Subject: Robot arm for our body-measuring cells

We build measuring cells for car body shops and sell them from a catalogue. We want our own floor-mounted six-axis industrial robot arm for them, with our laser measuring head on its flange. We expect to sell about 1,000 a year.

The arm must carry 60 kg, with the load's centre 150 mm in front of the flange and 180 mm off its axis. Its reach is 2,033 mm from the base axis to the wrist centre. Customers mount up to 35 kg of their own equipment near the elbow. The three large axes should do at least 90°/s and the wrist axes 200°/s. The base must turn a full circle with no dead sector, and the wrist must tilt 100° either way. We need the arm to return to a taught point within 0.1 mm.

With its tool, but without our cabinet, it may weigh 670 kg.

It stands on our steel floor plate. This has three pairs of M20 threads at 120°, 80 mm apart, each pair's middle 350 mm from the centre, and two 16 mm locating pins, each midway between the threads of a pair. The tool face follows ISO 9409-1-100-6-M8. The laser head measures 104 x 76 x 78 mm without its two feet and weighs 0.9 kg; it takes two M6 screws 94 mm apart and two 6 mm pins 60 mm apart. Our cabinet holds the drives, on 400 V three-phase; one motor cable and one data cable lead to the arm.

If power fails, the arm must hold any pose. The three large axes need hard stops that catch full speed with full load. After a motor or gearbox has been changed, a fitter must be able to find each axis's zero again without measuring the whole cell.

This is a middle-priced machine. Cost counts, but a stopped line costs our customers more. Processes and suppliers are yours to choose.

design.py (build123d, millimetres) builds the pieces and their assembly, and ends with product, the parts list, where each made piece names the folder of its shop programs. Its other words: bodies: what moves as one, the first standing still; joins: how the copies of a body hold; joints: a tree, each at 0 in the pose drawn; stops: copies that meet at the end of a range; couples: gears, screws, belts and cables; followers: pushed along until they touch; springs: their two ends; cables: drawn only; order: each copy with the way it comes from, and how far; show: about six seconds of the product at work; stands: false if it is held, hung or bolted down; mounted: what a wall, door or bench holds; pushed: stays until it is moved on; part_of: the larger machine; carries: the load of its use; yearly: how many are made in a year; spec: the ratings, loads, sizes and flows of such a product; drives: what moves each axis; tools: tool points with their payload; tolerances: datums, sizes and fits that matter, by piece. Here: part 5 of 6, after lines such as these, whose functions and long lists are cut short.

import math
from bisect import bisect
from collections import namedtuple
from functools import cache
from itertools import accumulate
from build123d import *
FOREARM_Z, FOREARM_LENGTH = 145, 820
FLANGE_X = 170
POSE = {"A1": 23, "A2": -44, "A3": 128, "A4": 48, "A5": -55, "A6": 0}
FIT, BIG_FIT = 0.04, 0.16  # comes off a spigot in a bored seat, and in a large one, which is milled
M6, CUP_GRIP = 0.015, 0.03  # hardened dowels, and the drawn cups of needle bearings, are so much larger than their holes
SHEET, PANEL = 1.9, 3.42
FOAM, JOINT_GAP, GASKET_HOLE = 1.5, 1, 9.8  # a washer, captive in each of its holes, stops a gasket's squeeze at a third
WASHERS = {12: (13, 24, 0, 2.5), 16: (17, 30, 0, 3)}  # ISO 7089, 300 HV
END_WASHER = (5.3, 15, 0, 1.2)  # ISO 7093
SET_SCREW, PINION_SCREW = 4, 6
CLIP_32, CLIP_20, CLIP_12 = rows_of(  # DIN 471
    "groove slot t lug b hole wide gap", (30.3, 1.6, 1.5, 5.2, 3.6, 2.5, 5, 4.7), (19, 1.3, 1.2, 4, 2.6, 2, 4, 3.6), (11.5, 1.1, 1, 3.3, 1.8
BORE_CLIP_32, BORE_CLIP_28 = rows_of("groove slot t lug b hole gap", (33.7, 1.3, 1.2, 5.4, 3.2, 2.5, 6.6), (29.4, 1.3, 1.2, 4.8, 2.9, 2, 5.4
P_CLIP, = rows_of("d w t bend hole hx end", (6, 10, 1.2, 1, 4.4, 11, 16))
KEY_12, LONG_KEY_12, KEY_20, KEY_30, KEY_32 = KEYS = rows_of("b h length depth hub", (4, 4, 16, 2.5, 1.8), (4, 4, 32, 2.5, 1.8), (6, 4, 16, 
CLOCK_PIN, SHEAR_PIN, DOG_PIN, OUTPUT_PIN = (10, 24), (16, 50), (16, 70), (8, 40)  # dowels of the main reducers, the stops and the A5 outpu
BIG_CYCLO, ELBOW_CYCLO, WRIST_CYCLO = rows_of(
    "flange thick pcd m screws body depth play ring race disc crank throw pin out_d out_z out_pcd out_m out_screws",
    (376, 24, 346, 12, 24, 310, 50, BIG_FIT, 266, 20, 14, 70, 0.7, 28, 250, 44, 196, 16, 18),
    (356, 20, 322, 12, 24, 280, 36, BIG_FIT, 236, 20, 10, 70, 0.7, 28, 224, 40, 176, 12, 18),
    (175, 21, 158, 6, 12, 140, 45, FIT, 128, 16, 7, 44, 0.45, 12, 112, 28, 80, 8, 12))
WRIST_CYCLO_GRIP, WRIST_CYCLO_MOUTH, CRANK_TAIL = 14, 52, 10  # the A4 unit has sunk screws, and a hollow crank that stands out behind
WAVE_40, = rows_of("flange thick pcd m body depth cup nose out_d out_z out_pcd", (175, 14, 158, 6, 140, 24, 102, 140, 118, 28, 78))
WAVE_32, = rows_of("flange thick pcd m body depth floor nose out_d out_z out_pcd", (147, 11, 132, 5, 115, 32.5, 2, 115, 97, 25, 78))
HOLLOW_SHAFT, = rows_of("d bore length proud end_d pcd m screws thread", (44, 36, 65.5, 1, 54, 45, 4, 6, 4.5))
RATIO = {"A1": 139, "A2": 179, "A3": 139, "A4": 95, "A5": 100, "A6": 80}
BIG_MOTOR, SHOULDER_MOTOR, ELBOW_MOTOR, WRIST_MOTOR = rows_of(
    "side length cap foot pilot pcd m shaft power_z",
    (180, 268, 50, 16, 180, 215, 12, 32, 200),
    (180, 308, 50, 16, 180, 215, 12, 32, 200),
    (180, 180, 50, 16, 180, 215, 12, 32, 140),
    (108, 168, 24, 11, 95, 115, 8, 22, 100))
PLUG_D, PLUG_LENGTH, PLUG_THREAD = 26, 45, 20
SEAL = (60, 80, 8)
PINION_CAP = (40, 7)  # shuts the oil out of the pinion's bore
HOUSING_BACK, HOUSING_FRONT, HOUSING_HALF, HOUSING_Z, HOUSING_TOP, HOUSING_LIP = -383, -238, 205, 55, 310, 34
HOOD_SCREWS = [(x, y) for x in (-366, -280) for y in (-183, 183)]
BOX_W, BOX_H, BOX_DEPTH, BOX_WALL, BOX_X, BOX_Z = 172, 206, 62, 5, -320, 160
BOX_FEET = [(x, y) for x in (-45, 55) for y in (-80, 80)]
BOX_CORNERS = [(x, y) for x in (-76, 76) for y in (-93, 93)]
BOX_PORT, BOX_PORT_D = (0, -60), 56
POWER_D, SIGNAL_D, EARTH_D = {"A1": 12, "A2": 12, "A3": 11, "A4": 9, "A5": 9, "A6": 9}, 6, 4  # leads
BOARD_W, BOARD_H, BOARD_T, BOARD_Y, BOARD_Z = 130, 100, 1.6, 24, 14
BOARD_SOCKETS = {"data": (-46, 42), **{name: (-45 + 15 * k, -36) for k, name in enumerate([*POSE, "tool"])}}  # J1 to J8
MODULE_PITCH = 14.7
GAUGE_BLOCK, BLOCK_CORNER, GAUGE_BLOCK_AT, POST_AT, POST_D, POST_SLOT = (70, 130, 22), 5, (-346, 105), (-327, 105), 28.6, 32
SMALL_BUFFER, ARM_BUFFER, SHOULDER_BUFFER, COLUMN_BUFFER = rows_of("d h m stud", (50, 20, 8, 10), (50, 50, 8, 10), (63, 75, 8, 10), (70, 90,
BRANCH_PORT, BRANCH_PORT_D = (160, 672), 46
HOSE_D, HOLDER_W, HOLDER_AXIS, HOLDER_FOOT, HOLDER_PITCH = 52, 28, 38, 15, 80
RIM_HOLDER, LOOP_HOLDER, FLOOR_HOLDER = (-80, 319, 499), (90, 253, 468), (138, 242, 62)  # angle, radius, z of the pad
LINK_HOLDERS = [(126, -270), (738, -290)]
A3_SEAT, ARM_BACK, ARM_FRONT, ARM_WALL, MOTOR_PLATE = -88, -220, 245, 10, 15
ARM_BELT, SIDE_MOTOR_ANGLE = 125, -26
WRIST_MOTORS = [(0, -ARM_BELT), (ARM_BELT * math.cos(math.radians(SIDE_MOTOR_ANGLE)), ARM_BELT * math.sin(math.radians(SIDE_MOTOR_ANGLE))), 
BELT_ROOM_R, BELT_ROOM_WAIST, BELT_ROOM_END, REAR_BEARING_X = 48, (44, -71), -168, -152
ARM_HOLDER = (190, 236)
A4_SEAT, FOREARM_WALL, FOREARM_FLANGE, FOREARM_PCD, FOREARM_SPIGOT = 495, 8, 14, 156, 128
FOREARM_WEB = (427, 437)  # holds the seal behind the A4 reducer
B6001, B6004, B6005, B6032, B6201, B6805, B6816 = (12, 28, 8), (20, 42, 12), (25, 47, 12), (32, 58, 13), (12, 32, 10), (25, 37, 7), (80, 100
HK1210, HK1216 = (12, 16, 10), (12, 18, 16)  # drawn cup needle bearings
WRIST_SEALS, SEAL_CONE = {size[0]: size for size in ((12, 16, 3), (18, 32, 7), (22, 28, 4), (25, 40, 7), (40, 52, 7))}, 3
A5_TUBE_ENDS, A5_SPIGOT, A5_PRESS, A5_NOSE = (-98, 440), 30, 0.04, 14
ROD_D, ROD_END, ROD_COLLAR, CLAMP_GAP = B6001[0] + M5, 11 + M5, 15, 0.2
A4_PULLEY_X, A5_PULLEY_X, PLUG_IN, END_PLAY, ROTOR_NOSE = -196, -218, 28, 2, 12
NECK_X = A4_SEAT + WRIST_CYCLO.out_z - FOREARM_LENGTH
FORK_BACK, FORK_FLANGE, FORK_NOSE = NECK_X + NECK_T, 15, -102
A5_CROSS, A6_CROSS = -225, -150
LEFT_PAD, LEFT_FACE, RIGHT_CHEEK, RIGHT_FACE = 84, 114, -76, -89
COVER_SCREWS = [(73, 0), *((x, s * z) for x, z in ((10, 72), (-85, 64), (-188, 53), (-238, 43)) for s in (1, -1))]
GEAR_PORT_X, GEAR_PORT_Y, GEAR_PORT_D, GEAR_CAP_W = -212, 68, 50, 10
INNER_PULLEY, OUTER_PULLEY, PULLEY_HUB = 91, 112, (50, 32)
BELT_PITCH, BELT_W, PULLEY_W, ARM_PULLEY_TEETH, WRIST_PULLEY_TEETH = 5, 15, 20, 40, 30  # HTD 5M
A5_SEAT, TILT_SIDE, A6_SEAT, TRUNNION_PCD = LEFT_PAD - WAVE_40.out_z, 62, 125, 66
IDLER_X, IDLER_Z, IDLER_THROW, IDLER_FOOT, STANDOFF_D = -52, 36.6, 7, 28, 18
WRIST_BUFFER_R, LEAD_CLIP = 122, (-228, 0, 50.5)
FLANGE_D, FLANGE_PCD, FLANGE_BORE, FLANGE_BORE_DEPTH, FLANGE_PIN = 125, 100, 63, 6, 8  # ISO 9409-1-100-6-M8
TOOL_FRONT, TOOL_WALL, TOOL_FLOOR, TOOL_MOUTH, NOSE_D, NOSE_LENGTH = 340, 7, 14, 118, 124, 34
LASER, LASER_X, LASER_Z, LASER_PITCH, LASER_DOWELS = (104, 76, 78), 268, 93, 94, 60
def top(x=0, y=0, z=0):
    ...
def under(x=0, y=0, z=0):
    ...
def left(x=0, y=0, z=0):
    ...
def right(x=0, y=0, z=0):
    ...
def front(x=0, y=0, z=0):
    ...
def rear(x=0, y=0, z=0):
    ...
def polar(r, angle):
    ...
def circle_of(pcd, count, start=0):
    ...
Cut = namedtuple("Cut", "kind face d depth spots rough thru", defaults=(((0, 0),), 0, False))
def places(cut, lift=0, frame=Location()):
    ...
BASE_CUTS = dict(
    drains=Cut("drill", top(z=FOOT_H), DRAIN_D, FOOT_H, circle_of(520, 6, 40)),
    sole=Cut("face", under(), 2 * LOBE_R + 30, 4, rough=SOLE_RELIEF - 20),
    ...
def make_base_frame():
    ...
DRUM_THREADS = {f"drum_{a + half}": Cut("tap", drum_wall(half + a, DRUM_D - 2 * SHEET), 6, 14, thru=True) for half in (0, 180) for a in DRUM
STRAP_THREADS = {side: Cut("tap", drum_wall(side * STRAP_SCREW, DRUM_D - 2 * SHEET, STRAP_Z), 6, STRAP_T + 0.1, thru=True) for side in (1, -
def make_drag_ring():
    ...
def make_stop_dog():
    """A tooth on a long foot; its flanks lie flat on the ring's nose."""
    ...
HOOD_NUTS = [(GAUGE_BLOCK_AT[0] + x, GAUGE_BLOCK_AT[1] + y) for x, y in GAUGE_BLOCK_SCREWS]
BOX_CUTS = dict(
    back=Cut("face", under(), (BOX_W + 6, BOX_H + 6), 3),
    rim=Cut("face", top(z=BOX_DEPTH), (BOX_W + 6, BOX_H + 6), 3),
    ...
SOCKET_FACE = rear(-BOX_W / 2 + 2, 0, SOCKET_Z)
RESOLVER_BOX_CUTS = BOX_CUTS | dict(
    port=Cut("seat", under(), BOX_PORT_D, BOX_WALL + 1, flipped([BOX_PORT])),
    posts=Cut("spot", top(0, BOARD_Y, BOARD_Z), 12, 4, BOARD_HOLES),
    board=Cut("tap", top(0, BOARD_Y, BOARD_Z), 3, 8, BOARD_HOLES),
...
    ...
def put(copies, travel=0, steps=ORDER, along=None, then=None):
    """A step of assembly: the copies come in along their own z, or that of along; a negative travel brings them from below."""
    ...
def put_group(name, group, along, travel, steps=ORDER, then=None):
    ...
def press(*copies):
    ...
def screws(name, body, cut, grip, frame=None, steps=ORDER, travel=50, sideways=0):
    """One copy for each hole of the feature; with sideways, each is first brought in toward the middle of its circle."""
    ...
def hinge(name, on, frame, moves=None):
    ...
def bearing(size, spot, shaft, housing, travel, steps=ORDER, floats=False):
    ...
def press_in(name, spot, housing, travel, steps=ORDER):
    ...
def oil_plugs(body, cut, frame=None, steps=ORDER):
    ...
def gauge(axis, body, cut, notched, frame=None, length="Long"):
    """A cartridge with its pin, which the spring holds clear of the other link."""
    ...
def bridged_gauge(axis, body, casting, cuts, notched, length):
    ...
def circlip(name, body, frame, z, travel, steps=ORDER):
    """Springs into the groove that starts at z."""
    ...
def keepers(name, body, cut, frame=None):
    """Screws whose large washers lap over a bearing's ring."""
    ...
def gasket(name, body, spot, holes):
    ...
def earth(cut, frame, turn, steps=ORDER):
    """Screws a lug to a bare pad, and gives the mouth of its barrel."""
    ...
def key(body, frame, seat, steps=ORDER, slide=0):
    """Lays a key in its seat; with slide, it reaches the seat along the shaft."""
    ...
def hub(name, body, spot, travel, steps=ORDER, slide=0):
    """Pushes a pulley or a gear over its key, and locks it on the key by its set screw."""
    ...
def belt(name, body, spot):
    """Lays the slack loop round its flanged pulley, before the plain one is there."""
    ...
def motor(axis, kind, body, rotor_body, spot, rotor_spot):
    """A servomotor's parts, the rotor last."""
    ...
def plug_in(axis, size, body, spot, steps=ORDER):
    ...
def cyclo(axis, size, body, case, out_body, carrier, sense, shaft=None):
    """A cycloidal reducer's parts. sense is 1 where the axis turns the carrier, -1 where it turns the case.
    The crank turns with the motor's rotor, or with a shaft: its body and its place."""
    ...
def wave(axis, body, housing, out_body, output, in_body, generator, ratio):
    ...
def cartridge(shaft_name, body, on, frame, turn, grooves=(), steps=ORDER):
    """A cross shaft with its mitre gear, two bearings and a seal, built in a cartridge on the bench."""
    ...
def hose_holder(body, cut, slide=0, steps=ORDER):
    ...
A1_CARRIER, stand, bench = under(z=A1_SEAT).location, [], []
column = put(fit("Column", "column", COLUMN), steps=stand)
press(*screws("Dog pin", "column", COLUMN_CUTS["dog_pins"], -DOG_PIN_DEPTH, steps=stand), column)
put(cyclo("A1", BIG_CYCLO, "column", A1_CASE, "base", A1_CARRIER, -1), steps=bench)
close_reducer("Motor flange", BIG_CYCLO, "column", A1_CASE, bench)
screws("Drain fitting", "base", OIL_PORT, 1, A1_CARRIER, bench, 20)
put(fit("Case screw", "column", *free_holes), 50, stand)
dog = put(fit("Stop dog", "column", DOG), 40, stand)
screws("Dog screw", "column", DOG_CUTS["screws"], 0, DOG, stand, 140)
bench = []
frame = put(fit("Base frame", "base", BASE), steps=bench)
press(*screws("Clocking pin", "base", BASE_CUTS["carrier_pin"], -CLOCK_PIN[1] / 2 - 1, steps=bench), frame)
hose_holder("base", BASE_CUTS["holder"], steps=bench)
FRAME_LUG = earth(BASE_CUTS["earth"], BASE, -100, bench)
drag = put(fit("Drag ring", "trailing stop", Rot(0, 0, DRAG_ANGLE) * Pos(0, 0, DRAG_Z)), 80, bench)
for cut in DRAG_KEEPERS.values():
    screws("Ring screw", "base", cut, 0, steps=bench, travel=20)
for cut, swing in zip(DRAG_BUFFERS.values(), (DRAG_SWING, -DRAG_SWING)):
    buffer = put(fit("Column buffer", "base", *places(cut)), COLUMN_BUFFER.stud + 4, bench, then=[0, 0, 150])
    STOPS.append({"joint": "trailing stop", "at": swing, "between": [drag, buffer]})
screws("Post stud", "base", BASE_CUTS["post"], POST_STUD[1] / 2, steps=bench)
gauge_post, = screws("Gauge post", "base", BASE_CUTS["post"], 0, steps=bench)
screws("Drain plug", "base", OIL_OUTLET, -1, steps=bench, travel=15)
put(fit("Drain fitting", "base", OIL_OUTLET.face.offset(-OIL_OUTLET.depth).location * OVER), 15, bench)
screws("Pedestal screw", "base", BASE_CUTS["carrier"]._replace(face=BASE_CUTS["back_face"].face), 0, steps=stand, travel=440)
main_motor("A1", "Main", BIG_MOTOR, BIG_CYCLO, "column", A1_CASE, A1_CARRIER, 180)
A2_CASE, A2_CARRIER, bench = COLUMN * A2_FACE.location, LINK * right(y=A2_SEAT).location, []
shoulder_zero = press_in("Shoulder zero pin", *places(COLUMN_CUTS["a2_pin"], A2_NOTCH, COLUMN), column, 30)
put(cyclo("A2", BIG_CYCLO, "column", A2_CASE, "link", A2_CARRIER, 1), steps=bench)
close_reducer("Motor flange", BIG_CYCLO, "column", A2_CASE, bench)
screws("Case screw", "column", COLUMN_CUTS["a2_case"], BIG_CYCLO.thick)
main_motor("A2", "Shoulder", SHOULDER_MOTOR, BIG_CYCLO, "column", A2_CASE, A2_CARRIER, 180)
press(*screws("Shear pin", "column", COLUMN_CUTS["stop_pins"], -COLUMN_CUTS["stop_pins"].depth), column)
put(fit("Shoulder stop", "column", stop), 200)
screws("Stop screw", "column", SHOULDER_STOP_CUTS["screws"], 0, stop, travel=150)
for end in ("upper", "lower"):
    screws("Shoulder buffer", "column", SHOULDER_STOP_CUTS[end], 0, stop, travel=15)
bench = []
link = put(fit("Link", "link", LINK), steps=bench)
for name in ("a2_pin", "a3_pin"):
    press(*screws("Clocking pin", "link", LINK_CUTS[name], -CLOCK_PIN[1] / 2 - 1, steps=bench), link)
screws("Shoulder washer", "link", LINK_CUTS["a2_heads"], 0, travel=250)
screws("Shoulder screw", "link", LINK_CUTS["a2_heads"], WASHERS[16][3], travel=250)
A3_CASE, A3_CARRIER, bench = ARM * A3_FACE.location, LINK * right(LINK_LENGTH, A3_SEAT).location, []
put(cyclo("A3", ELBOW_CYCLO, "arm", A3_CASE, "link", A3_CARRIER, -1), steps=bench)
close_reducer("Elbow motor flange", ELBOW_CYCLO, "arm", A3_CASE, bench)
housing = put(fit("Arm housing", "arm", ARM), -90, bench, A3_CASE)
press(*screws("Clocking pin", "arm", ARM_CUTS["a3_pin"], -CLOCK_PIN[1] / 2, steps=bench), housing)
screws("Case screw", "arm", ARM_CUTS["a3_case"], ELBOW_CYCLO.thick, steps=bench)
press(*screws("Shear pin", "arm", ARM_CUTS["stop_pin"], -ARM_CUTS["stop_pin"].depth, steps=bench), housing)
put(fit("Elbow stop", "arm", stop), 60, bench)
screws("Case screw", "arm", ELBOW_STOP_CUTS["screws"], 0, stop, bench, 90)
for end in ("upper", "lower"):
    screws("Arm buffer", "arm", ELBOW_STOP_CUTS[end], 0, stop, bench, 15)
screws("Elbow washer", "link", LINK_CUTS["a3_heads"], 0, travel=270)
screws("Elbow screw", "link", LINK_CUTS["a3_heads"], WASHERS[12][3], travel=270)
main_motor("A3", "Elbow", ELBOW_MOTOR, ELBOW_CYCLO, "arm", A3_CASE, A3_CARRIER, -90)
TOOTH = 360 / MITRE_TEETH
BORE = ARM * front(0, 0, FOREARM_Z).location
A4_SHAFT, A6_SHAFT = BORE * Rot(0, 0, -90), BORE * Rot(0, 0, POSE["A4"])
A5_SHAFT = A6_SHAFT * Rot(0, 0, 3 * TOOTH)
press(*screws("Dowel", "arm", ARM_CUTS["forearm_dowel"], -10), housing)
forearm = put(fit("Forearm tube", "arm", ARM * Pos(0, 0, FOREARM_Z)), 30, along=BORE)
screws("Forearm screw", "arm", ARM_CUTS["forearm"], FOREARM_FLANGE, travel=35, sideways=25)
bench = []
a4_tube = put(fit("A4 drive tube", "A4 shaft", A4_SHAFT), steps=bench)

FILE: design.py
rear_journal = put(fit("Rear journal", "A4 shaft", A4_SHAFT * Pos(0, 0, A4_SHOULDERS[0]) * OVER), 30, bench)
front_journal = put(fit("Front journal", "A4 shaft", A4_SHAFT * Pos(0, 0, A4_SHOULDERS[1])), 30, bench)
press(rear_journal, front_journal, a4_tube)
press_in("Wrist seal 22", spot_of(front_journal) * Pos(0, 0, FRONT_REACH) * OVER, front_journal, -10, bench)
put_group("A4 tube", bench, BORE, -730)
press_in("Wrist seal 40", BORE * Pos(0, 0, FOREARM_WEB[1]) * OVER, forearm, -90)
bearing("60/32", BORE * Pos(0, 0, REAR_BEARING_X), rear_journal, housing, -90, floats=True)
circlip("Circlip 32", "A4 shaft", spot_of(rear_journal), *REAR_GROOVES, 90)
for copy, sizes in ((rear_journal, REAR_JOURNAL), (front_journal, FRONT_JOURNAL)):
    key("A4 shaft", spot_of(copy), *sizes["keys"], slide=60)
a4_pulley = hub("Pulley 40 bore 32", "A4 shaft", A4_SHAFT * Pos(0, 0, A4_PULLEY_X), -50, slide=-60)
seat = Pos(0, 0, A4_SEAT)
put(cyclo("A4", WRIST_CYCLO, "arm", BORE * seat, "fork", A6_SHAFT * seat, 1, ("A4 shaft", A4_SHAFT * seat)), 90)
screws("Wrist screw", "arm", FOREARM_CUTS["case"], WRIST_CYCLO_GRIP, spot_of(forearm))
circlip("Circlip 32", "A4 shaft", spot_of(front_journal), *FRONT_GROOVES, 20)
neck = put(fit("Wrist neck", "fork", FORK * front(NECK_X).location), 20)
screws("Forearm screw", "fork", NECK["cuts"]["screws"], 0, spot_of(neck))
press(*screws("Dowel", "fork", NECK["cuts"]["dowel"], -12, spot_of(neck)), neck)
bench = []
a5_tube = put(fit("A5 drive tube", "A5 shaft", A5_SHAFT), steps=bench)
a5_journals = []
for name, end in zip(("Tail journal", "Nose journal"), (Pos(0, 0, A5_TUBE_ENDS[0]) * OVER, Pos(0, 0, A5_TUBE_ENDS[1]))):
    press_in("Needle bearing HK1216", A5_SHAFT * end * Pos(0, 0, -A5_SOCKETS["tail"].depth), a5_tube, 60, bench)
    a5_journals.append(press_in(name, A5_SHAFT * end, a5_tube, 40, bench))
tail_journal, nose_journal = a5_journals

press_in("Wrist seal 12", BORE * Pos(0, 0, A5_ENDS[1] - HK1210[2] - 0.5) * OVER, nose_journal, -20, bench)
press_in("Needle bearing HK1210", BORE * Pos(0, 0, A5_ENDS[1] - HK1210[2]), nose_journal, 20, bench)
put_group("A5 tube", bench, BORE, 830)
bearing(6004, A6_SHAFT * Pos(0, 0, NECK_BEARING), nose_journal, neck, 60)
keepers("Keeper screw", "fork", NECK["cuts"]["keepers"], spot_of(neck))
A5_APEX = A5_SHAFT * Pos(0, 0, FOREARM_LENGTH + A5_CROSS) * OVER
put(fit("Mitre spacer", "A5 shaft", A5_APEX), -50)
bearing(6004, BORE * Pos(0, 0, A4_PULLEY_X), tail_journal, a4_pulley, -40)
key("A5 shaft", spot_of(tail_journal), *TAIL_JOURNAL["keys"], slide=30)
key("A5 shaft", spot_of(nose_journal), *NOSE_JOURNAL["keys"])
a5_pulley = hub("Pulley 40 bore 20", "A5 shaft", A5_SHAFT * Pos(0, 0, A5_PULLEY_X), -30)
a5_mitre = hub("Mitre gear 20", "A5 shaft", A5_APEX, -45)
bench = []
rod = put(fit("A6 drive shaft", "A6 shaft", A6_SHAFT), steps=bench)
collar = put(fit("Shaft collar", "A6 shaft", A6_SHAFT * Pos(0, 0, A6_COLLAR)), 100, bench)
press(*screws("Collar pin", "A6 shaft", COLLAR_HOLE, -COLLAR_PIN[1] - 1, spot_of(collar), bench, 25), rod)
put_group("A6 rod", bench, BORE, 950)
key("A6 shaft", A6_SHAFT, A6_ROD["keys"][0])
put(fit("Shim ring", "A6 shaft", A6_SHAFT * Pos(0, 0, A6_APEX) * OVER), -100)
key("A6 shaft", A6_SHAFT, A6_ROD["keys"][1])
a6_mitre = hub("Mitre gear 12", "A6 shaft", A6_SHAFT * Pos(0, 0, A6_APEX) * OVER, -100)
put(fit("Nose spacer", "A6 shaft", A6_SHAFT), 70)

# ---- Wrist motors. The plate comes with the two belted ones pushed inward in their slots; they are then drawn out and tightened.
plate, stand = BORE * Pos(0, 0, MOTOR_X), []
MOTOR_FEET = Cut("tap", top(), 8, 0, circle_of(WRIST_MOTOR.pcd, 4, 45))
press(*screws("Dowel", "arm", ARM_CUTS["dowels"], -10), housing)
put(fit("Motor plate", "arm", plate), steps=stand)
for axis, (x, y), heading, level, driven in zip(("A4", "A5"), WRIST_MOTORS, (-90, SIDE_MOTOR_ANGLE), (A4_PULLEY_X, A5_PULLEY_X), (a4_pulley, a5_pulley)):
    spindle, spot, rotor, bench = BORE * Pos(x, y) * Rot(0, 0, heading), plate * Pos(x, y) * OVER, f"{axis} rotor", []
    parts = motor(axis, "Wrist", "arm", rotor, spot, spindle * Pos(0, 0, MOTOR_X) * OVER)
    hinge(rotor, "arm", spot)
    shaft = put(fit(f"{axis} pulley shaft", rotor, spindle), steps=bench)
    for seat in pulley_shaft(level)["keys"]:
        key(rotor, spindle, seat, bench)
    pulley = hub("Pulley 40 bore 12", rotor, spindle * Pos(0, 0, level), 30, bench)
    put(parts, 40, bench)
    screws("Set screw", rotor, ROTOR_LOCK, SET_SCREW - (WRIST_MOTOR.shaft - ROD_END) / 2, spot_of(parts[-1]), bench, 70)
    put_group(f"{axis} motor", bench, spot, 80, stand)
    screws("Motor nut", "arm", MOTOR_PLATE_CUTS[f"{axis.lower()}_slots"], 0, plate, stand, 15)
    screws("Wrist motor screw", "arm", MOTOR_FEET, WRIST_MOTOR.foot, spot, stand, 230)
    COUPLES.append({"follows": rotor, "drive": f"{axis} shaft", "between": [pulley, driven], "belt": belt("Arm belt", "arm", BORE * Pos(0, 0, level) * Rot(0, 0, heading))})
put_group("motor plate", stand, plate, -70)
for spots, travel in ((ARM_CUTS["plate"].spots[:2], 240), (ARM_CUTS["plate"].spots[2:], 50)):
    screws("Wrist screw", "arm", ARM_CUTS["plate"]._replace(spots=spots), MOTOR_PLATE, travel=travel)
for name in ("port", "bulge_port"):
    press(*screws("Blanking plug", "arm", ARM_CUTS[name], 0, travel=15), housing)

# ---- Fork
bench = []
fork = put(fit("Fork", "fork", FORK), steps=bench)
press_in("Centring sleeve", FORK * left(y=LEFT_PAD).location, fork, 50, bench)
press(*screws("Output pin", "fork", FORK_CUTS["output_pins"], -OUTPUT_PIN[1] - 1, steps=bench), fork)
put_group("fork", bench, BORE, 180)
screws("Forearm screw", "fork", NECK["cuts"]["fork"], FORK_FLANGE, spot_of(neck), travel=35, sideways=40)
bearing(6001, BORE * Pos(0, 0, NOSE_BEARING), rod, fork, 30)
circlip("Bore circlip 28", "fork", A6_SHAFT, NOSE_BEARING + B6001[2], 20)
screws("End washer", "A6 shaft", A6_ROD["cuts"]["end"], CLAMP_GAP, A6_SHAFT)
screws("End screw", "A6 shaft", A6_ROD["cuts"]["end"], CLAMP_GAP + END_WASHER[3], A6_SHAFT)
press(*screws("Sealing cap", "fork", FORK_CUTS["nose_seat"], 0), fork)
# The A6 motor follows the nose bearing, which is pressed on against the shaft's free rear end.
put(motor("A6", "Wrist", "arm", "A6 shaft", plate * Rot(0, 0, 90) * OVER, A6_SHAFT * Pos(0, 0, MOTOR_X) * OVER), 220)
screws("Wrist motor screw", "arm", MOTOR_FEET, WRIST_MOTOR.foot, AT["Wrist motor housing"][-1], travel=230)
for axis, spot in zip(("A4", "A5", "A6"), AT["Wrist motor housing"]):
    plug_in(axis, WRIST_MOTOR, "arm", spot)
a5_cross, a5_cross_mitre = cartridge("Long cross shaft", "A5 cross shaft", "fork", FORK * right(A5_CROSS).location, 180 - 10 * TOOTH)
a6_cross, a6_cross_mitre = cartridge("Short cross shaft", "A6 cross shaft", "fork", FORK * right(A6_CROSS).location, 180 - 10 * TOOTH)
press(*screws("Gear cap", "fork", FORK_CUTS["port"], 0), fork)

# ---- Tilting body with the A5 and A6 reducers
PIVOT, NOSE, bench = FORK * right().location, TILT * front().location, []
hinge("A5 input", "fork", FORK * left().location)
tilt = put(fit("Tilting body", "tilt", TILT), steps=bench)
seat = left(y=A5_SEAT).location
a5_gear = wave("A5", "tilt", TILT * seat, "fork", FORK * seat, "A5 input", FORK * seat, RATIO["A5"] + 1)
wrist_zero = press_in("Wrist zero pin", *places(TILT_CUTS["a5_pin"], A5_NOTCH, TILT), tilt, 20, bench)
put(a5_gear, 40, bench)
screws("Wrist screw", "tilt", TILT_CUTS["a5_case"], WAVE_40.thick, steps=bench)
put_group("tilting body", bench, PIVOT, CENTRING_NOSE + 2, then=way(BORE, (0, 0, 200)))  # in between the cheeks, then sideways onto the sleeve and the pins
screws("Cheek screw", "fork", FORK_CUTS["output"], 0)
_, a6_input_mitre = cartridge("A6 input shaft", "A6 input", "tilt", NOSE, 0, INPUT_GROOVES)
seat, bench = front(A6_SEAT).location, []
put(wave("A6", "tilt", TILT * seat, "flange", FLANGE * seat, "A6 input", TILT * seat, -RATIO["A6"]), steps=bench)
put(fit("Input hub", "A6 input", NOSE), -30, bench)
screws("Hub screw", "A6 input", INPUT_HUB["cuts"]["screws"], 0, NOSE, bench, 20)
put_group("A6 reducer", bench, NOSE, 60)
screws("Flange screw", "tilt", TILT_CUTS["a6_case"], WAVE_32.thick)

bench = []
pivot = put(fit("Pivot shaft", "A5 input", PIVOT), steps=bench)
key("A5 input", PIVOT, PIVOT_ROD["keys"][0], bench)
circlip("Circlip 12", "A5 input", PIVOT, PIVOT_GROOVES[1], 180, bench)
put_group("pivot shaft", bench, PIVOT, 210)
put(fit("Pivot spacer", "A5 input", PIVOT), -80)
bearing(6001, PIVOT * Pos(0, 0, CHEEK_BEARING), pivot, fork, -30)
circlip("Bore circlip 28", "fork", PIVOT, CHEEK_BEARING - BORE_CLIP_28.slot, -20)
circlip("Circlip 12", "A5 input", PIVOT, PIVOT_GROOVES[0], -20)
press(*screws("Sealing cap", "fork", FORK_CUTS["cheek_seat"], 0), fork)

SIDE, bench, anvil = TILT * right().location, [], []
spindle = SIDE * Rot(0, 0, 2 * TOOTH)
hinge("A6 sleeve", "tilt", SIDE)
trunnion = put(fit("Trunnion", "tilt", SIDE), steps=bench)
press_in("Wrist seal 25", SIDE * Pos(0, 0, SLEEVE_SEAL), trunnion, 35, bench)
sleeve = put(fit("Pivot sleeve", "A6 sleeve", spindle), steps=anvil)
bearing(6005, SIDE * Pos(0, 0, SLEEVE_BEARING), sleeve, trunnion, -80, anvil)
put_group("pivot sleeve", anvil, SIDE, 80, bench)
bearing(6004, SIDE * Pos(0, 0, FIRST_BEARING), sleeve, trunnion, -45, bench)
put(fit("Sleeve shim", "A6 sleeve", spindle), -30, bench)
for seat in SLEEVE["keys"]:
    key("A6 sleeve", spindle, seat, bench)
sleeve_mitre = hub("Mitre gear 20", "A6 sleeve", spindle, -30, bench)
circlip("Circlip 20", "A6 sleeve", spindle, SLEEVE_GROOVE, -10, bench)
put_group("trunnion", bench, SIDE, 130)
screws("Trunnion screw", "tilt", TRUNNION["cuts"]["screws"], 0, SIDE)
bearing(6816, SIDE * Pos(0, 0, -RIGHT_FACE - B6816[2]), trunnion, fork, 60)
keepers("Keeper screw", "fork", FORK_CUTS["keepers"])
press_in("Wrist seal 12", SIDE * Pos(0, 0, SLEEVE["inside"][1][1]), sleeve, 50)
press_in("Needle bearing HK1216", SIDE * Pos(0, 0, SLEEVE_END - HK1216[2]), sleeve, 50)

# ---- Wrist belts
sleeve_pulley = hub("Pulley 30 bore 30", "A6 sleeve", spindle * Pos(0, 0, INNER_PULLEY), 50)
a6_belt = belt("A6 wrist belt", "fork", PIVOT * Pos(A6_CROSS, 0, INNER_PULLEY))
a6_cross_pulley = hub("Plain pulley 30", "A6 cross shaft", spot_of(a6_cross) * Pos(0, 0, INNER_PULLEY), 30)
key("A5 input", PIVOT, PIVOT_ROD["keys"][1])
pivot_pulley = hub("Pulley 30 bore 11", "A5 input", PIVOT * Pos(0, 0, OUTER_PULLEY), 30)
a5_belt = belt("A5 wrist belt", "fork", PIVOT * Pos(A5_CROSS, 0, OUTER_PULLEY))
a5_cross_pulley = hub("Plain pulley 30", "A5 cross shaft", spot_of(a5_cross) * Pos(0, 0, OUTER_PULLEY), 30)
COUPLES += [
    {"follows": "A6 sleeve", "drive": "A6 input", "ratio": -1, "between": [sleeve_mitre, a6_input_mitre]},
    {"follows": "A6 cross shaft", "drive": "A6 sleeve", "between": [a6_cross_pulley, sleeve_pulley], "belt": a6_belt},
    {"follows": "A6 shaft", "drive": "A6 cross shaft", "ratio": -1, "between": [a6_mitre, a6_cross_mitre]},
    {"follows": "A5 cross shaft", "drive": "A5 input", "between": [a5_cross_pulley, pivot_pulley], "belt": a5_belt},
    {"follows": "A5 shaft", "drive": "A5 cross shaft", "ratio": -1, "between": [a5_mitre, a5_cross_mitre]}]
for axis, length, level, hole, side in zip(("A6", "A5"), ("Short", "Long"), (INNER_PULLEY, OUTER_PULLEY), places(FORK_CUTS["idlers"], 0, FORK), (90, -90)):
    if level == OUTER_PULLEY:
        put(fit("Idler standoff", "fork", hole), 60)
    spot = hole * Rot(0, 0, side) * Pos(IDLER_THROW, 0, level - INNER_PULLEY)  # backed off until it just touches its belt
    post = put(fit("Idler post", "fork", spot), 60)
    for row, z in (("inner", IDLER_SEAT), ("outer", IDLER_SEAT + B6805[2])):
        roller = spot * Pos(0, 0, z)
        hinge(f"{axis} {row} idler", "fork", roller)
        press(put(fit("Bearing 6805 inner ring", "fork", roller) + fit("Bearing 6805 outer ring", f"{axis} {row} idler", roller), 60), post)
    screws(f"{length} idler screw", "fork", IDLER_POST["cuts"]["screw"], 0, spot, travel=60)
gasket("Cover gasket", "fork", FORK * right(y=RIGHT_FACE).location, COVER_SCREWS)
cover = put(fit("Belt cover", "fork", FORK * right(y=RIGHT_FACE - JOINT_GAP).location), 60)
screws("Cover screw", "fork", COVER_CUTS["screws"], 0, spot_of(cover), travel=60)
for side in ("upper_buffer", "lower_buffer"):
    screws("Buffer", "fork", FORK_CUTS[side], 0, travel=15)
lead_clip = put(fit("Lead clip", "fork", FORK * Pos(LEAD_CLIP) * Rot(0, 0, -50) * Pos(-P_CLIP.hx, 0)), 20)
screws("Cartridge screw", "fork", FORK_CUTS["clip"], 2 * P_CLIP.t + 0.2)

# ---- Tool flange and measuring tool
flange = put(fit("Tool flange", "flange", FLANGE * front().location), 20)
screws("Flange screw", "flange", TOOL_FLANGE["cuts"]["screws"], 0, spot_of(flange))
press_in("Sealing cap", spot_of(flange) * Pos(0, 0, FLANGE_X - FLANGE_BORE_DEPTH - 1), flange, 20)
press(*screws("Tool pin", "flange", TOOL_FLANGE["cuts"]["pin"], -8, spot_of(flange)), flange)
tool = put(fit("Tool body", "flange", FLANGE), 30, along=spot_of(flange))
screws("Wrist motor screw", "flange", TOOL_CUTS["heads"], 0, travel=190)
put(fit("Tool nose", "flange", FLANGE * front(TOOL_FRONT).location), 30)
screws("Set screw", "flange", NOSE_LOCK, SET_SCREW + 1 - NOSE_LOCK.depth - BIG_FIT / 2, travel=15)
press(*screws("Dowel", "flange", TOOL_CUTS["laser_dowels"], -9), tool)
laser = put(fit("Laser head", "flange", FLANGE * Pos(LASER_X, 0, LASER_Z)), 20)
screws("Laser screw", "flange", TOOL_CUTS["laser"], 6)
tool_plug, = screws("Tool plug", "flange", LASER_SOCKET, 0, spot_of(laser), travel=15)

# ---- Hose holders, covers and fittings
for body, cut in (("column", COLUMN_CUTS["loop_holder"]), ("column", COLUMN_CUTS["rim_holder"]), ("arm", ARM_CUTS["holder"])):
    hose_holder(body, cut)
hose_holder("link", LINK_CUTS["holder_0"], -25)
hose_holder("link", LINK_CUTS["holder_1"], 25)
put(fit("Cable cover", "column", COLUMN), 40)
screws("Lid screw", "column", COLUMN_CUTS["exit_cover"], SHEET, travel=20)
for name in ("side_eyes", "top_eye"):
    screws("Eye bolt", "column", COLUMN_CUTS[name], 0, travel=25)
for body, cuts, casting in (("arm", FOREARM_CUTS, forearm), ("fork", FORK_CUTS, fork), ("tilt", TILT_CUTS, tilt)):
    for name in ("drain", "fill"):
        oil_plugs(body, cuts[name], spot_of(casting))

gauge("A1", "column", A1_GAUGE, gauge_post)
gauge("A2", "link", A2_GAUGE, shoulder_zero)
gauge("A3", "arm", A3_GAUGE, link)
bridged_gauge("A4", "arm", forearm, FOREARM_CUTS, neck, "Short")
gauge("A5", "fork", A5_GAUGE, wrist_zero)
bridged_gauge("A6", "tilt", tilt, TILT_CUTS, flange, "Long")

# ---- Drum and connection boxes
for name, turn in (("Left drum half", 0), ("Right drum half", 180)):
    put(fit(name, "base", Rot(0, 0, turn)), 3, along=BASE, then=way(Rot(0, 0, turn), (0, 400, 0)))
    if not turn:
        put(fit("Seam strap", "base", BASE, Rot(0, 0, 180)), 400, along=right().location)
    for side, seam in ((1, turn), (-1, turn + 180)):
        screws("Strap screw", "base", STRAP_THREADS[side], SHEET, Rot(0, 0, seam), travel=14)
for cut in DRUM_THREADS.values():
    screws("Drum screw", "base", cut, SHEET, travel=14)
bench = []
channel = put(fit("Connection housing", "base", BASE), steps=bench)
for spots in ([under(x, y, HOUSING_TOP - PANEL) for x, y in HOOD_SCREWS], *([side(BOX_X + x, s * (HOUSING_HALF - PANEL), BOX_Z + z) for x, z in BOX_FEET] for side, s in ((left, -1), (right, 1)))):
    nuts = fit("Clinch nut", "base", *(spot.location for spot in spots))
    put(nuts, 10, bench)
    press(*nuts, channel)
put_group("connection housing", bench, rear().location, 100)
screws("Housing screw", "base", BASE_CUTS["housing"], PANEL)
RESOLVER_BOX, POWER_BOX = right(BOX_X, -HOUSING_HALF, BOX_Z).location, left(BOX_X, HOUSING_HALF, BOX_Z).location
for name, spot, cuts in (("Resolver", RESOLVER_BOX, RESOLVER_BOX_CUTS), ("Power", POWER_BOX, POWER_BOX_CUTS)):
    box = put(fit(f"{name} box", "base", spot), 60)
    screws("Lid screw", "base", cuts["feet"], 0, spot, travel=75)
    press(*screws(f"{name} grommet", "base", cuts["port"], PANEL, spot, travel=20), box)
BOX_LUG = earth(POWER_BOX_CUTS["earth"], POWER_BOX, 180)
BOARD = RESOLVER_BOX * Pos(0, BOARD_Y, BOARD_Z)
put(fit("Resolver board", "base", BOARD), 60)
screws("Board screw", "base", RESOLVER_BOX_CUTS["board"], BOARD_T, RESOLVER_BOX, travel=60)
screws("Data socket", "base", RESOLVER_BOX_CUTS["socket"], 0, RESOLVER_BOX)
put(fit("Power socket", "base", POWER_BOX * SOCKET_FACE.location), 30)
screws("Cartridge screw", "base", POWER_BOX_CUTS["socket"], 5, POWER_BOX)
for spot in (RESOLVER_BOX, POWER_BOX):
    gasket("Box gasket", "base", spot * Pos(0, 0, BOX_DEPTH), BOX_CORNERS)
    put(fit("Box lid", "base", spot * Pos(0, 0, BOX_DEPTH + JOINT_GAP)), 30)
    screws("Box screw", "base", BOX_CUTS["lid"], JOINT_GAP + PANEL, spot)
bench = []
hood = put(fit("Connection hood", "base", BASE), steps=bench)
nuts = fit("Clinch nut", "base", *(under(x, y, HOUSING_TOP).location for x, y in HOOD_NUTS))
put(nuts, 10, bench)
press(*nuts, hood)
put_group("hood", bench, BASE, 30)
put(fit("Lid screw", "base", *(Pos(x, y, HOUSING_TOP + PANEL) for x, y in HOOD_SCREWS)), 20)
block = Pos(*GAUGE_BLOCK_AT, HOUSING_TOP + PANEL)
put(fit("Gauge block", "base", block), 90, along=rear().location)
screws("Flange screw", "base", GAUGE_BLOCK_CUTS["screws"], 0, block)
screws("Anchor bolt", "base", BASE_CUTS["anchors"], 0, travel=70, sideways=100)


# ================================================================ Harness. A station is a body, a point and a heading.
def on(body, *spots):
    """Stations in a link's own axes: x, y, z, and a heading where a holder or a hole sets it."""
    return [(body, Vector(point(FRAME[body], *s[:3])), Vector(way(FRAME[body], s[3:])).normalized() if s[3:] else None) for s in spots]


def round_a1(body, *spots):
    """Stations by angle, radius and z; the last number is 1 for a level run anticlockwise, -1 clockwise."""
    return on(body, *[(*polar(r, angle), z, *((*polar(sense, angle + 90), 0) if sense else ())) for angle, r, z, sense in spots])


def end_at(body, mouth, height, sense=-1):
    return [(body, Vector(point(mouth, 0, 0, height)), Vector(way(mouth, (0, 0, sense))))]


def faired(stations):
    """Gives each free station the heading of the arc through its neighbours."""
    done = []
    for k, (body, at, heading) in enumerate(stations):
        if heading is None:
            before, after = at - stations[k - 1][1], stations[k + 1][1] - at
            heading = (before / before.length ** 2 + after / after.length ** 2).normalized()
        done.append((body, at, heading))
    return done


def inside(hose, radius, angle):
    """The way of one lead in a hose."""
    stations, across = [], Vector(0, 0, 1)
    for body, at, heading in hose:
        across = (across - heading * across.dot(heading)).normalized()
        u, v = polar(radius, angle)
        stations.append((body, at + across * u + heading.cross(across) * v, heading))
    return stations


def cable(d, stations, finish="black rubber"):
    return {"d": d, "finish": finish, "through": [[body, [round(v, 2) for v in at], [round(v, 4) for v in heading]] for body, at, heading in faired(stations)]}


# The hose lies in a U round the pedestal, rises through the column's plate, follows its rim, and runs through the link to a loop at the elbow.
IN_DRUM = round_a1("base", (160, 242, 100, -1), (*FLOOR_HOLDER[:2], FLOOR_HOLDER[2] + HOLDER_AXIS, -1), (92, 242, 92, -1), (46, 242, 90, -1), (1, 242, 90, -1), (-31, 242, 140, 0), (-43, 242, 260, 0))
IN_DRUM += round_a1("column", (-21, 250, 430, 1), (16, 252, 430, 1), (52, 253, 430, 1), (*LOOP_HOLDER[:2], LOOP_HOLDER[2] - HOLDER_AXIS, 1), (138, 262, 424, 1))
ON_RIM = on("column", (-258, 72, 444), (-274, 0, 487), (-293, -60, 517), (-287, -125, 526)) + round_a1("column", (230, 316, 528, 0), (256, 318, 533, 0), (*RIM_HOLDER[:2], RIM_HOLDER[2] + HOLDER_AXIS, 1))
(FOOT_X, FOOT_Y), (HEAD_X, HEAD_Y) = LINK_HOLDERS
UP_LINK = on("column", (170, -322, 553), (275, -345, 597), (338, -350, 685))
UP_LINK += on("link", (FOOT_X, FOOT_Y - HOLDER_AXIS, 0, 1, 0, 0), (430, -318, 0), (HEAD_X, HEAD_Y - HOLDER_AXIS, 0, 1, 0, 0), (835, -352, 0), (910, -385, -75), (890, -372, -180))
TO_ARM = on("arm", (218, -300, 175), (248, -205, 210), (212, -100, 258), (ARM_HOLDER[0], 0, ARM_HOLDER[1] + HOLDER_AXIS, 0, 1, 0), (ARM_HOLDER[0], 45, ARM_HOLDER[1] + HOLDER_AXIS, 0, 1, 0))
HOSE = faired(IN_DRUM + ON_RIM + UP_LINK + TO_ARM)
BRANCH = faired(on("column", (78, -310, 539, 1, 0.1, 0.2), (140, -312, 590), (BRANCH_PORT[0], -280, 650), (BRANCH_PORT[0], -215, BRANCH_PORT[1], 0, 1, 0), (BRANCH_PORT[0], -180, BRANCH_PORT[1], 0, 1, 0)))
BRANCH_D = 26

# From where each lead leaves the hose to its plug: the power lead, then the resolver lead
TAILS = {
    "A1": ([(-248, 62, 458), (-238, 22, 505), (-195, 2, 538), (-135, 20, 562), (-112, 32, 620), (-122, 38, 676), (-160, 44, 702), (-196, 8, 712)],
           [(-250, 45, 468), (-238, 0, 508), (-195, -20, 538), (-130, -4, 565), (-108, 10, 620), (-118, 12, 700), (-165, 18, 755), (-180, 20, 790)]),
    "A2": ([(152, -60, 676), (150, 60, 700), (150, 150, 755), (155, 170, 810)],
           [(168, -60, 668), (170, 90, 700), (205, 195, 770), (208, 270, 768), (190, 304, 752), (164, 304, 772)]),
    "A3": ([(155, 105, 268), (80, 110, 245)], [(172, 130, 268), (90, 170, 250), (5, 173, 215)]),
    "A4": ([(160, 112, 282), (20, 135, 262), (-95, 150, 200), (-110, 152, 90), (-122, 140, 10), (-170, 108, -8), (-228, 98, -6)],
           [(166, 122, 284), (20, 148, 266), (-95, 165, 200), (-108, 166, 80), (-120, 152, -6), (-170, 112, -24), (-228, 97, -22)]),
    "A5": ([(155, 100, 288), (10, 118, 278), (-110, 178, 225), (-165, 192, 120), (-228, 186, 84)],
           [(160, 108, 296), (10, 130, 290), (-105, 192, 225), (-155, 200, 100), (-228, 184, 54)]),
    "A6": ([(150, 88, 272), (20, 55, 245), (-130, 20, 234), (-228, 8, 235)], [(152, 96, 262), (20, 68, 238), (-130, 44, 232), (-228, 38, 233)])}
# Round the wrist the tool's lead is a coiled cord, which stretches as the axes turn; it is drawn without its coils
TOOL_TAIL = on("arm", (225, 95, 262), (330, 80, 210), (470, -20, 245)) + on("fork", (-272, -45, 105))
TOOL_TAIL += end_at("fork", spot_of(lead_clip) * left(z=P_CLIP.d / 2 + P_CLIP.t).location, 0, 1) + on("fork", (-160, 70, 80), (-40, 135, 100)) + on("tilt", (80, 55, 130))


def lead(k, axis, signal):
    """From the drum's window through the hose to a motor."""
    run = inside(HOSE, 17 if signal or k > 1 else 6, 60 * k + 30 if signal else 180 * k if k < 2 else 60 * k)
    if axis == "A1":
        run = run[:len(IN_DRUM)]
    if axis == "A2":
        run = run[:len(IN_DRUM + ON_RIM)] + inside(BRANCH, 7 if signal else 3, 180 * signal)[1:]
    body = run[-1][0]
    return run + on(body, *TAILS[axis][signal]) + end_at(body, PLUGS[axis][signal], PLUG_LENGTH)


def from_power_socket(k):
    (u, v), d = POWER_WAYS[k]
    pin = POWER_BOX * SOCKET_FACE.location * Pos(((k - 2.5) * MODULE_PITCH, 0) if d > EARTH_D else (0, 11))
    x, z = BOX_X + BOX_PORT[0] + u, BOX_Z + BOX_PORT[1] + v
    return end_at("base", pin, 0) + on("base", (x, HOUSING_HALF + 8, z, 0, -1, 0), (x, HOUSING_HALF - 10, z, 0, -1, 0), (x - 44, POST_AT[1], z, 0, -1, 0), (x - 36, 35, z), (-296, -22 + u, z, 1, 0, 0))


def from_board(k, name):
    (u, v), _ = SIGNAL_WAYS[k]
    x, z = BOX_X + BOX_PORT[0] + u, BOX_Z + BOX_PORT[1] - v
    return end_at("base", BOARD * Pos(BOARD_SOCKETS[name]), BOARD_T, 1) + on("base", (x, -HOUSING_HALF - 22, z, 0, 1, 0), (x, -HOUSING_HALF + 10, z, 0, 1, 0), (u / 2 - 325, -90, 82 + 8 * k), (-262, -25, 82 + 8 * k))


CABLES = [cable(HOSE_D, HOSE), cable(BRANCH_D, BRANCH)]
for k, axis in enumerate(POSE):
    CABLES += [cable(POWER_D[axis], from_power_socket(k) + lead(k, axis, False)), cable(SIGNAL_D, from_board(k, axis) + lead(k, axis, True))]
CABLES += [
    cable(SIGNAL_D, from_board(6, "tool") + inside(HOSE, 17, 0) + TOOL_TAIL + end_at("flange", spot_of(tool_plug), PLUG_LENGTH)),
    cable(SIGNAL_D, end_at("base", spot_of("Data socket-1"), -8) + end_at("base", BOARD * Pos(BOARD_SOCKETS["data"]), BOARD_T)),
    cable(EARTH_D, from_power_socket(6)[:-1] + on("base", (-306, 5, 74, 1, 0, 0)) + end_at("base", FRAME_LUG, 0), "green plastic"),
    cable(EARTH_D, end_at("base", POWER_BOX * SOCKET_FACE.location * Pos(0, -11), 0) + end_at("base", BOX_LUG, 0), "green plastic"),
    cable(DRAIN_TUBE, end_at("base", spot_of("Drain fitting-1"), FITTING_H, 1) + end_at("base", spot_of("Drain fitting-2"), FITTING_H), "black plastic")]


def copies(name, piece):
    return [spot * piece for spot in AT[name]]


if __name__ == "__main__":
    assembly = Compound(children=[
        *copies("Base frame", make_base_frame()),  # Base frame
        *copies("Hose holder", make_hose_holder()),  # Hose holder
        *copies("Holder screw", make_cap_screw(6, 25)),  # Holder screw
        *copies("Earth lug", make_earth_lug()),  # Earth lug
        *copies("Earth screw", make_button_screw(5, 10)),  # Earth screw
        *copies("A1 reducer case", make_cyclo_case(BIG_CYCLO, dogged=True)),  # A1 reducer case
        *copies("A1 reducer carrier", make_cyclo_carrier(BIG_CYCLO, OIL_PORT, OIL_WAY)),  # A1 reducer carrier
        *copies("A1 reducer crank", make_cyclo_crank(BIG_CYCLO)),  # A1 reducer crank
        *copies("A1 reducer main bearing", make_cyclo_bearing(BIG_CYCLO)),  # A1 reducer main bearing
        *copies("A1 reducer disc", make_cyclo_disc(BIG_CYCLO)),  # A1 reducer disc
        *copies("Pedestal screw", make_cap_screw(16, 55)),  # Pedestal screw
        *copies("Clocking pin", make_dowel(*CLOCK_PIN)),  # Clocking pin
        *copies("Drag ring", make_drag_ring()),  # Drag ring
        *copies("Ring screw", make_cap_screw(6, 12)),  # Ring screw
        *copies("Column buffer", make_buffer(COLUMN_BUFFER)),  # Column buffer
        *copies("Stop dog", make_stop_dog()),  # Stop dog
        *copies("Dog screw", make_cap_screw(12, 90)),  # Dog screw
        *copies("Dog pin", make_dowel(*DOG_PIN, M6)),  # Dog pin
        *copies("Drain fitting", make_drain_fitting()),  # Drain fitting
        *copies("Drain plug", make_drain_plug()),  # Drain plug
        *copies("Motor flange O-ring", make_o_ring(BIG_CYCLO)),  # Motor flange O-ring
        *copies("Motor flange", make_motor_flange()),  # Motor flange
        *copies("Motor flange screw", make_cap_screw(8, 40)),  # Motor flange screw
        *copies("Shaft seal", make_shaft_seal(SEAL)),  # Shaft seal

        *copies("Sealing ring", plain_ring(10.2, 14, 0, 1)),  # Sealing ring
        *copies("Oil plug", make_oil_plug()),  # Oil plug
        *copies("Column", make_column()),  # Column
        *copies("Case screw", make_cap_screw(12, 45)),  # Case screw
        *copies("Main motor housing", make_motor_housing(BIG_MOTOR)),  # Main motor housing
        *copies("Main motor stator", make_motor_stator(BIG_MOTOR)),  # Main motor stator
        *copies("Main motor brake", make_motor_brake(BIG_MOTOR)),  # Main motor brake
        *copies("Main motor resolver", make_motor_resolver(BIG_MOTOR)),  # Main motor resolver
        *copies("Main motor rotor", make_motor_rotor(BIG_MOTOR)),  # Main motor rotor
        *copies("Input pinion", make_input_pinion()),  # Input pinion
        *copies("Pinion screw", make_set_screw(PINION_SCREW)),  # Pinion screw
        *copies("Pinion cap", make_end_cap(*PINION_CAP)),  # Pinion cap
        *copies("Power plug", make_plug()),  # Power plug
        *copies("Resolver plug", make_plug()),  # Resolver plug
        *copies("Motor screw", make_cap_screw(12, 35)),  # Motor screw
        *copies("A2 reducer case", make_cyclo_case(BIG_CYCLO)),  # A2 reducer case
        *copies("A2 reducer carrier", make_cyclo_carrier(BIG_CYCLO)),  # A2 reducer carrier
        *copies("A2 reducer crank", make_cyclo_crank(BIG_CYCLO)),  # A2 reducer crank
        *copies("A2 reducer main bearing", make_cyclo_bearing(BIG_CYCLO)),  # A2 reducer main bearing
        *copies("A2 reducer disc", make_cyclo_disc(BIG_CYCLO)),  # A2 reducer disc
        *copies("Shoulder motor housing", make_motor_housing(SHOULDER_MOTOR)),  # Shoulder motor housing
        *copies("Shoulder motor stator", make_motor_stator(SHOULDER_MOTOR)),  # Shoulder motor stator
        *copies("Shoulder motor brake", make_motor_brake(SHOULDER_MOTOR)),  # Shoulder motor brake
        *copies("Shoulder motor resolver", make_motor_resolver(SHOULDER_MOTOR)),  # Shoulder motor resolver
        *copies("Shoulder motor rotor", make_motor_rotor(SHOULDER_MOTOR)),  # Shoulder motor rotor
        *copies("Shoulder zero pin", make_shoulder_zero_pin()),  # Shoulder zero pin
        *copies("Link", make_link()),  # Link
        *copies("Shoulder washer", plain_ring(*WASHERS[16])),  # Shoulder washer
        *copies("Shoulder screw", make_cap_screw(16, 55)),  # Shoulder screw
        *copies("Shoulder stop", make_shoulder_stop()),  # Shoulder stop
        *copies("Shear pin", make_dowel(*SHEAR_PIN, M6)),  # Shear pin
        *copies("Stop screw", make_cap_screw(16, 60)),  # Stop screw
        *copies("Shoulder buffer", make_buffer(SHOULDER_BUFFER)),  # Shoulder buffer
        *copies("Arm buffer", make_buffer(ARM_BUFFER)),  # Arm buffer
        *copies("Buffer", make_buffer(SMALL_BUFFER)),  # Buffer
        *copies("A3 reducer case", make_cyclo_case(ELBOW_CYCLO)),  # A3 reducer case
        *copies("A3 reducer carrier", make_cyclo_carrier(ELBOW_CYCLO)),  # A3 reducer carrier
        *copies("A3 reducer crank", make_cyclo_crank(ELBOW_CYCLO)),  # A3 reducer crank
        *copies("A3 reducer main bearing", make_cyclo_bearing(ELBOW_CYCLO)),  # A3 reducer main bearing
        *copies("A3 reducer disc", make_cyclo_disc(ELBOW_CYCLO)),  # A3 reducer disc
        *copies("Elbow motor flange O-ring", make_o_ring(ELBOW_CYCLO)),  # Elbow motor flange O-ring
        *copies("Elbow motor flange", make_elbow_motor_flange()),  # Elbow motor flange
        *copies("Arm housing", make_arm_housing()),  # Arm housing
        *copies("Elbow stop", make_elbow_stop()),  # Elbow stop
        *copies("Elbow washer", plain_ring(*WASHERS[12])),  # Elbow washer
        *copies("Elbow screw", make_cap_screw(12, 65)),  # Elbow screw
        *copies("Elbow motor housing", make_motor_housing(ELBOW_MOTOR)),  # Elbow motor housing
        *copies("Elbow motor stator", make_motor_stator(ELBOW_MOTOR)),  # Elbow motor stator
        *copies("Elbow motor brake", make_motor_brake(ELBOW_MOTOR)),  # Elbow motor brake
        *copies("Elbow motor resolver", make_motor_resolver(ELBOW_MOTOR)),  # Elbow motor resolver
        *copies("Elbow motor rotor", make_motor_rotor(ELBOW_MOTOR)),  # Elbow motor rotor
        *copies("Forearm tube", make_forearm_tube()),  # Forearm tube
        *copies("Forearm screw", make_cap_screw(8, 30)),  # Forearm screw
        *copies("A4 drive tube", make_a4_drive_tube()),  # A4 drive tube
        *copies("Wrist seal 12", make_shaft_seal(WRIST_SEALS[12])),  # Wrist seal 12
        *copies("Wrist seal 18", make_shaft_seal(WRIST_SEALS[18])),  # Wrist seal 18
        *copies("Wrist seal 22", make_shaft_seal(WRIST_SEALS[22])),  # Wrist seal 22
        *copies("Wrist seal 25", make_shaft_seal(WRIST_SEALS[25])),  # Wrist seal 25
        *copies("Wrist seal 40", make_shaft_seal(WRIST_SEALS[40])),  # Wrist seal 40
        *copies("Rear journal", make_rear_journal()),  # Rear journal
        *copies("Front journal", make_front_journal()),  # Front journal
        *copies("Bearing 60/32 inner ring", make_inner_ring(B6032)),  # Bearing 60/32 inner ring
        *copies("Bearing 60/32 outer ring", make_outer_ring(B6032)),  # Bearing 60/32 outer ring
        *copies("Circlip 32", make_circlip(CLIP_32)),  # Circlip 32
        *copies("Parallel key 4 x 16", make_parallel_key(KEY_12)),  # Parallel key 4 x 16
        *copies("Parallel key 4 x 32", make_parallel_key(LONG_KEY_12)),  # Parallel key 4 x 32
        *copies("Parallel key 6 x 16", make_parallel_key(KEY_20)),  # Parallel key 6 x 16
        *copies("Parallel key 8 x 18", make_parallel_key(KEY_30)),  # Parallel key 8 x 18
        *copies("Parallel key 10 x 18", make_parallel_key(KEY_32)),  # Parallel key 10 x 18
        *copies("Pulley 40 bore 32", make_pulley(*PULLEYS["Pulley 40 bore 32"])),  # Pulley 40 bore 32
        *copies("Set screw", make_set_screw(SET_SCREW)),  # Set screw
        *copies("A4 reducer case", make_wrist_cyclo_case()),  # A4 reducer case
        *copies("A4 reducer carrier", make_cyclo_carrier(WRIST_CYCLO, SHAFT_WAY)),  # A4 reducer carrier
        *copies("A4 reducer crank", make_cyclo_crank(WRIST_CYCLO)),  # A4 reducer crank
        *copies("A4 reducer main bearing", make_cyclo_bearing(WRIST_CYCLO)),  # A4 reducer main bearing
        *copies("A4 reducer disc", make_cyclo_disc(WRIST_CYCLO)),  # A4 reducer disc
        *copies("Wrist screw", make_cap_screw(6, 25)),  # Wrist screw
        *copies("Wrist neck", make_wrist_neck()),  # Wrist neck
        *copies("Dowel", make_dowel(6, 20)),  # Dowel
        *copies("A5 drive tube", make_a5_drive_tube()),  # A5 drive tube
        *copies("Tail journal", make_tail_journal()),  # Tail journal
        *copies("Nose journal", make_nose_journal()),  # Nose journal
        *copies("Needle bearing HK1216", make_needle_bearing(HK1216)),  # Needle bearing HK1216
        *copies("Needle bearing HK1210", make_needle_bearing(HK1210)),  # Needle bearing HK1210
        *copies("Bearing 6004 inner ring", make_inner_ring(B6004)),  # Bearing 6004 inner ring
        *copies("Bearing 6004 outer ring", make_outer_ring(B6004)),  # Bearing 6004 outer ring
        *copies("Large washer", make_large_washer()),  # Large washer
        *copies("Keeper screw", make_button_screw(6, 12)),  # Keeper screw
        *copies("Mitre spacer", make_mitre_spacer()),  # Mitre spacer
        *copies("Bearing 6005 inner ring", make_inner_ring(B6005)),  # Bearing 6005 inner ring
        *copies("Bearing 6005 outer ring", make_outer_ring(B6005)),  # Bearing 6005 outer ring
        *copies("Pulley 40 bore 20", make_pulley(*PULLEYS["Pulley 40 bore 20"])),  # Pulley 40 bore 20
        *copies("Mitre gear 20", make_mitre_gear(20)),  # Mitre gear 20
        *copies("A6 drive shaft", make_a6_drive_shaft()),  # A6 drive shaft
        *copies("Mitre gear 12", make_mitre_gear(12)),  # Mitre gear 12
        *copies("Nose spacer", make_nose_spacer()),  # Nose spacer
        *copies("Motor plate", make_motor_plate()),  # Motor plate
        *copies("Motor nut", make_motor_nut()),  # Motor nut
        *copies("Wrist motor housing", make_motor_housing(WRIST_MOTOR)),  # Wrist motor housing
        *copies("Wrist motor stator", make_motor_stator(WRIST_MOTOR)),  # Wrist motor stator
        *copies("Wrist motor brake", make_motor_brake(WRIST_MOTOR)),  # Wrist motor brake
        *copies("Wrist motor resolver", make_motor_resolver(WRIST_MOTOR)),  # Wrist motor resolver
        *copies("Wrist motor rotor", make_motor_rotor(WRIST_MOTOR)),  # Wrist motor rotor
        *copies("A4 pulley shaft", make_a4_pulley_shaft()),  # A4 pulley shaft
        *copies("Pulley 40 bore 12", make_pulley(*PULLEYS["Pulley 40 bore 12"])),  # Pulley 40 bore 12
        *copies("Arm belt", make_belt(ARM_PULLEY_TEETH, ARM_BELT)),  # Arm belt
        *copies("Wrist motor screw", make_cap_screw(8, 25)),  # Wrist motor screw
        *copies("A5 pulley shaft", make_a5_pulley_shaft()),  # A5 pulley shaft
        *copies("Blanking plug", make_blanking_plug()),  # Blanking plug
        *copies("Fork", make_fork()),  # Fork
        *copies("Bearing 6001 inner ring", make_inner_ring(B6001)),  # Bearing 6001 inner ring
        *copies("Bearing 6001 outer ring", make_outer_ring(B6001)),  # Bearing 6001 outer ring
        *copies("Bore circlip 28", make_bore_circlip(BORE_CLIP_28)),  # Bore circlip 28
        *copies("Sealing cap", make_end_cap(B6001[1], CAP_W)),  # Sealing cap
        *copies("Long cross shaft", make_long_cross_shaft()),  # Long cross shaft
        *copies("Bearing cartridge", make_bearing_cartridge()),  # Bearing cartridge
        *copies("Long cartridge", make_long_cartridge()),  # Long cartridge
        *copies("Bearing 6201 inner ring", make_inner_ring(B6201)),  # Bearing 6201 inner ring
        *copies("Bearing 6201 outer ring", make_outer_ring(B6201)),  # Bearing 6201 outer ring
        *copies("Shim ring", make_shim(ROD_D, 17)),  # Shim ring
        *copies("Bore circlip 32", make_bore_circlip(BORE_CLIP_32)),  # Bore circlip 32
        *copies("Cartridge screw", make_cap_screw(4, 12)),  # Cartridge screw
        *copies("Short cross shaft", make_short_cross_shaft()),  # Short cross shaft
        *copies("Gear cap", make_end_cap(GEAR_PORT_D, GEAR_CAP_W)),  # Gear cap
        *copies("Tilting body", make_tilting_body()),  # Tilting body
        *copies("A5 reducer housing", make_wave_housing(WAVE_40, pinned=True)),  # A5 reducer housing
        *copies("A5 reducer output", make_wave_output(WAVE_40, pinned=True)),  # A5 reducer output
        *copies("A5 wave generator", make_wave_generator(WAVE_40, 12)),  # A5 wave generator
        *copies("Wrist zero pin", make_wrist_zero_pin()),  # Wrist zero pin
        *copies("Centring sleeve", make_centring_sleeve()),  # Centring sleeve
        *copies("Output pin", make_dowel(*OUTPUT_PIN, M6, puller=PULLING_THREAD)),  # Output pin
        *copies("Cheek screw", make_cap_screw(6, 30)),  # Cheek screw
        *copies("Input cartridge", make_input_cartridge()),  # Input cartridge
        *copies("A6 input shaft", make_a6_input_shaft()),  # A6 input shaft
        *copies("A6 reducer housing", make_hollow_wave_housing(WAVE_32, HOLLOW_SHAFT)),  # A6 reducer housing
        *copies("A6 reducer output", make_hollow_wave_output(WAVE_32, HOLLOW_SHAFT)),  # A6 reducer output
        *copies("A6 wave generator", make_hollow_wave_generator(WAVE_32, HOLLOW_SHAFT)),  # A6 wave generator
        *copies("Input hub", make_input_hub()),  # Input hub
        *copies("Hub screw", make_button_screw(4, 8)),  # Hub screw
        *copies("Circlip 12", make_circlip(CLIP_12)),  # Circlip 12
        *copies("Flange screw", make_cap_screw(5, 20)),  # Flange screw
        *copies("Pivot shaft", make_pivot_shaft()),  # Pivot shaft
        *copies("Shaft collar", make_shaft_collar()),  # Shaft collar
        *copies("Collar pin", make_dowel(*COLLAR_PIN, M6)),  # Collar pin
        *copies("Pivot spacer", make_pivot_spacer()),  # Pivot spacer
        *copies("Trunnion", make_trunnion()),  # Trunnion
        *copies("Pivot sleeve", make_pivot_sleeve()),  # Pivot sleeve
        *copies("Sleeve shim", make_shim(SLEEVE_D, 26)),  # Sleeve shim
        *copies("Circlip 20", make_circlip(CLIP_20)),  # Circlip 20
        *copies("Trunnion screw", make_cap_screw(5, 30)),  # Trunnion screw
        *copies("Bearing 6816 inner ring", make_inner_ring(B6816)),  # Bearing 6816 inner ring
        *copies("Bearing 6816 outer ring", make_outer_ring(B6816)),  # Bearing 6816 outer ring
        *copies("Bearing 6805 inner ring", make_inner_ring(B6805)),  # Bearing 6805 inner ring
        *copies("Bearing 6805 outer ring", make_outer_ring(B6805)),  # Bearing 6805 outer ring
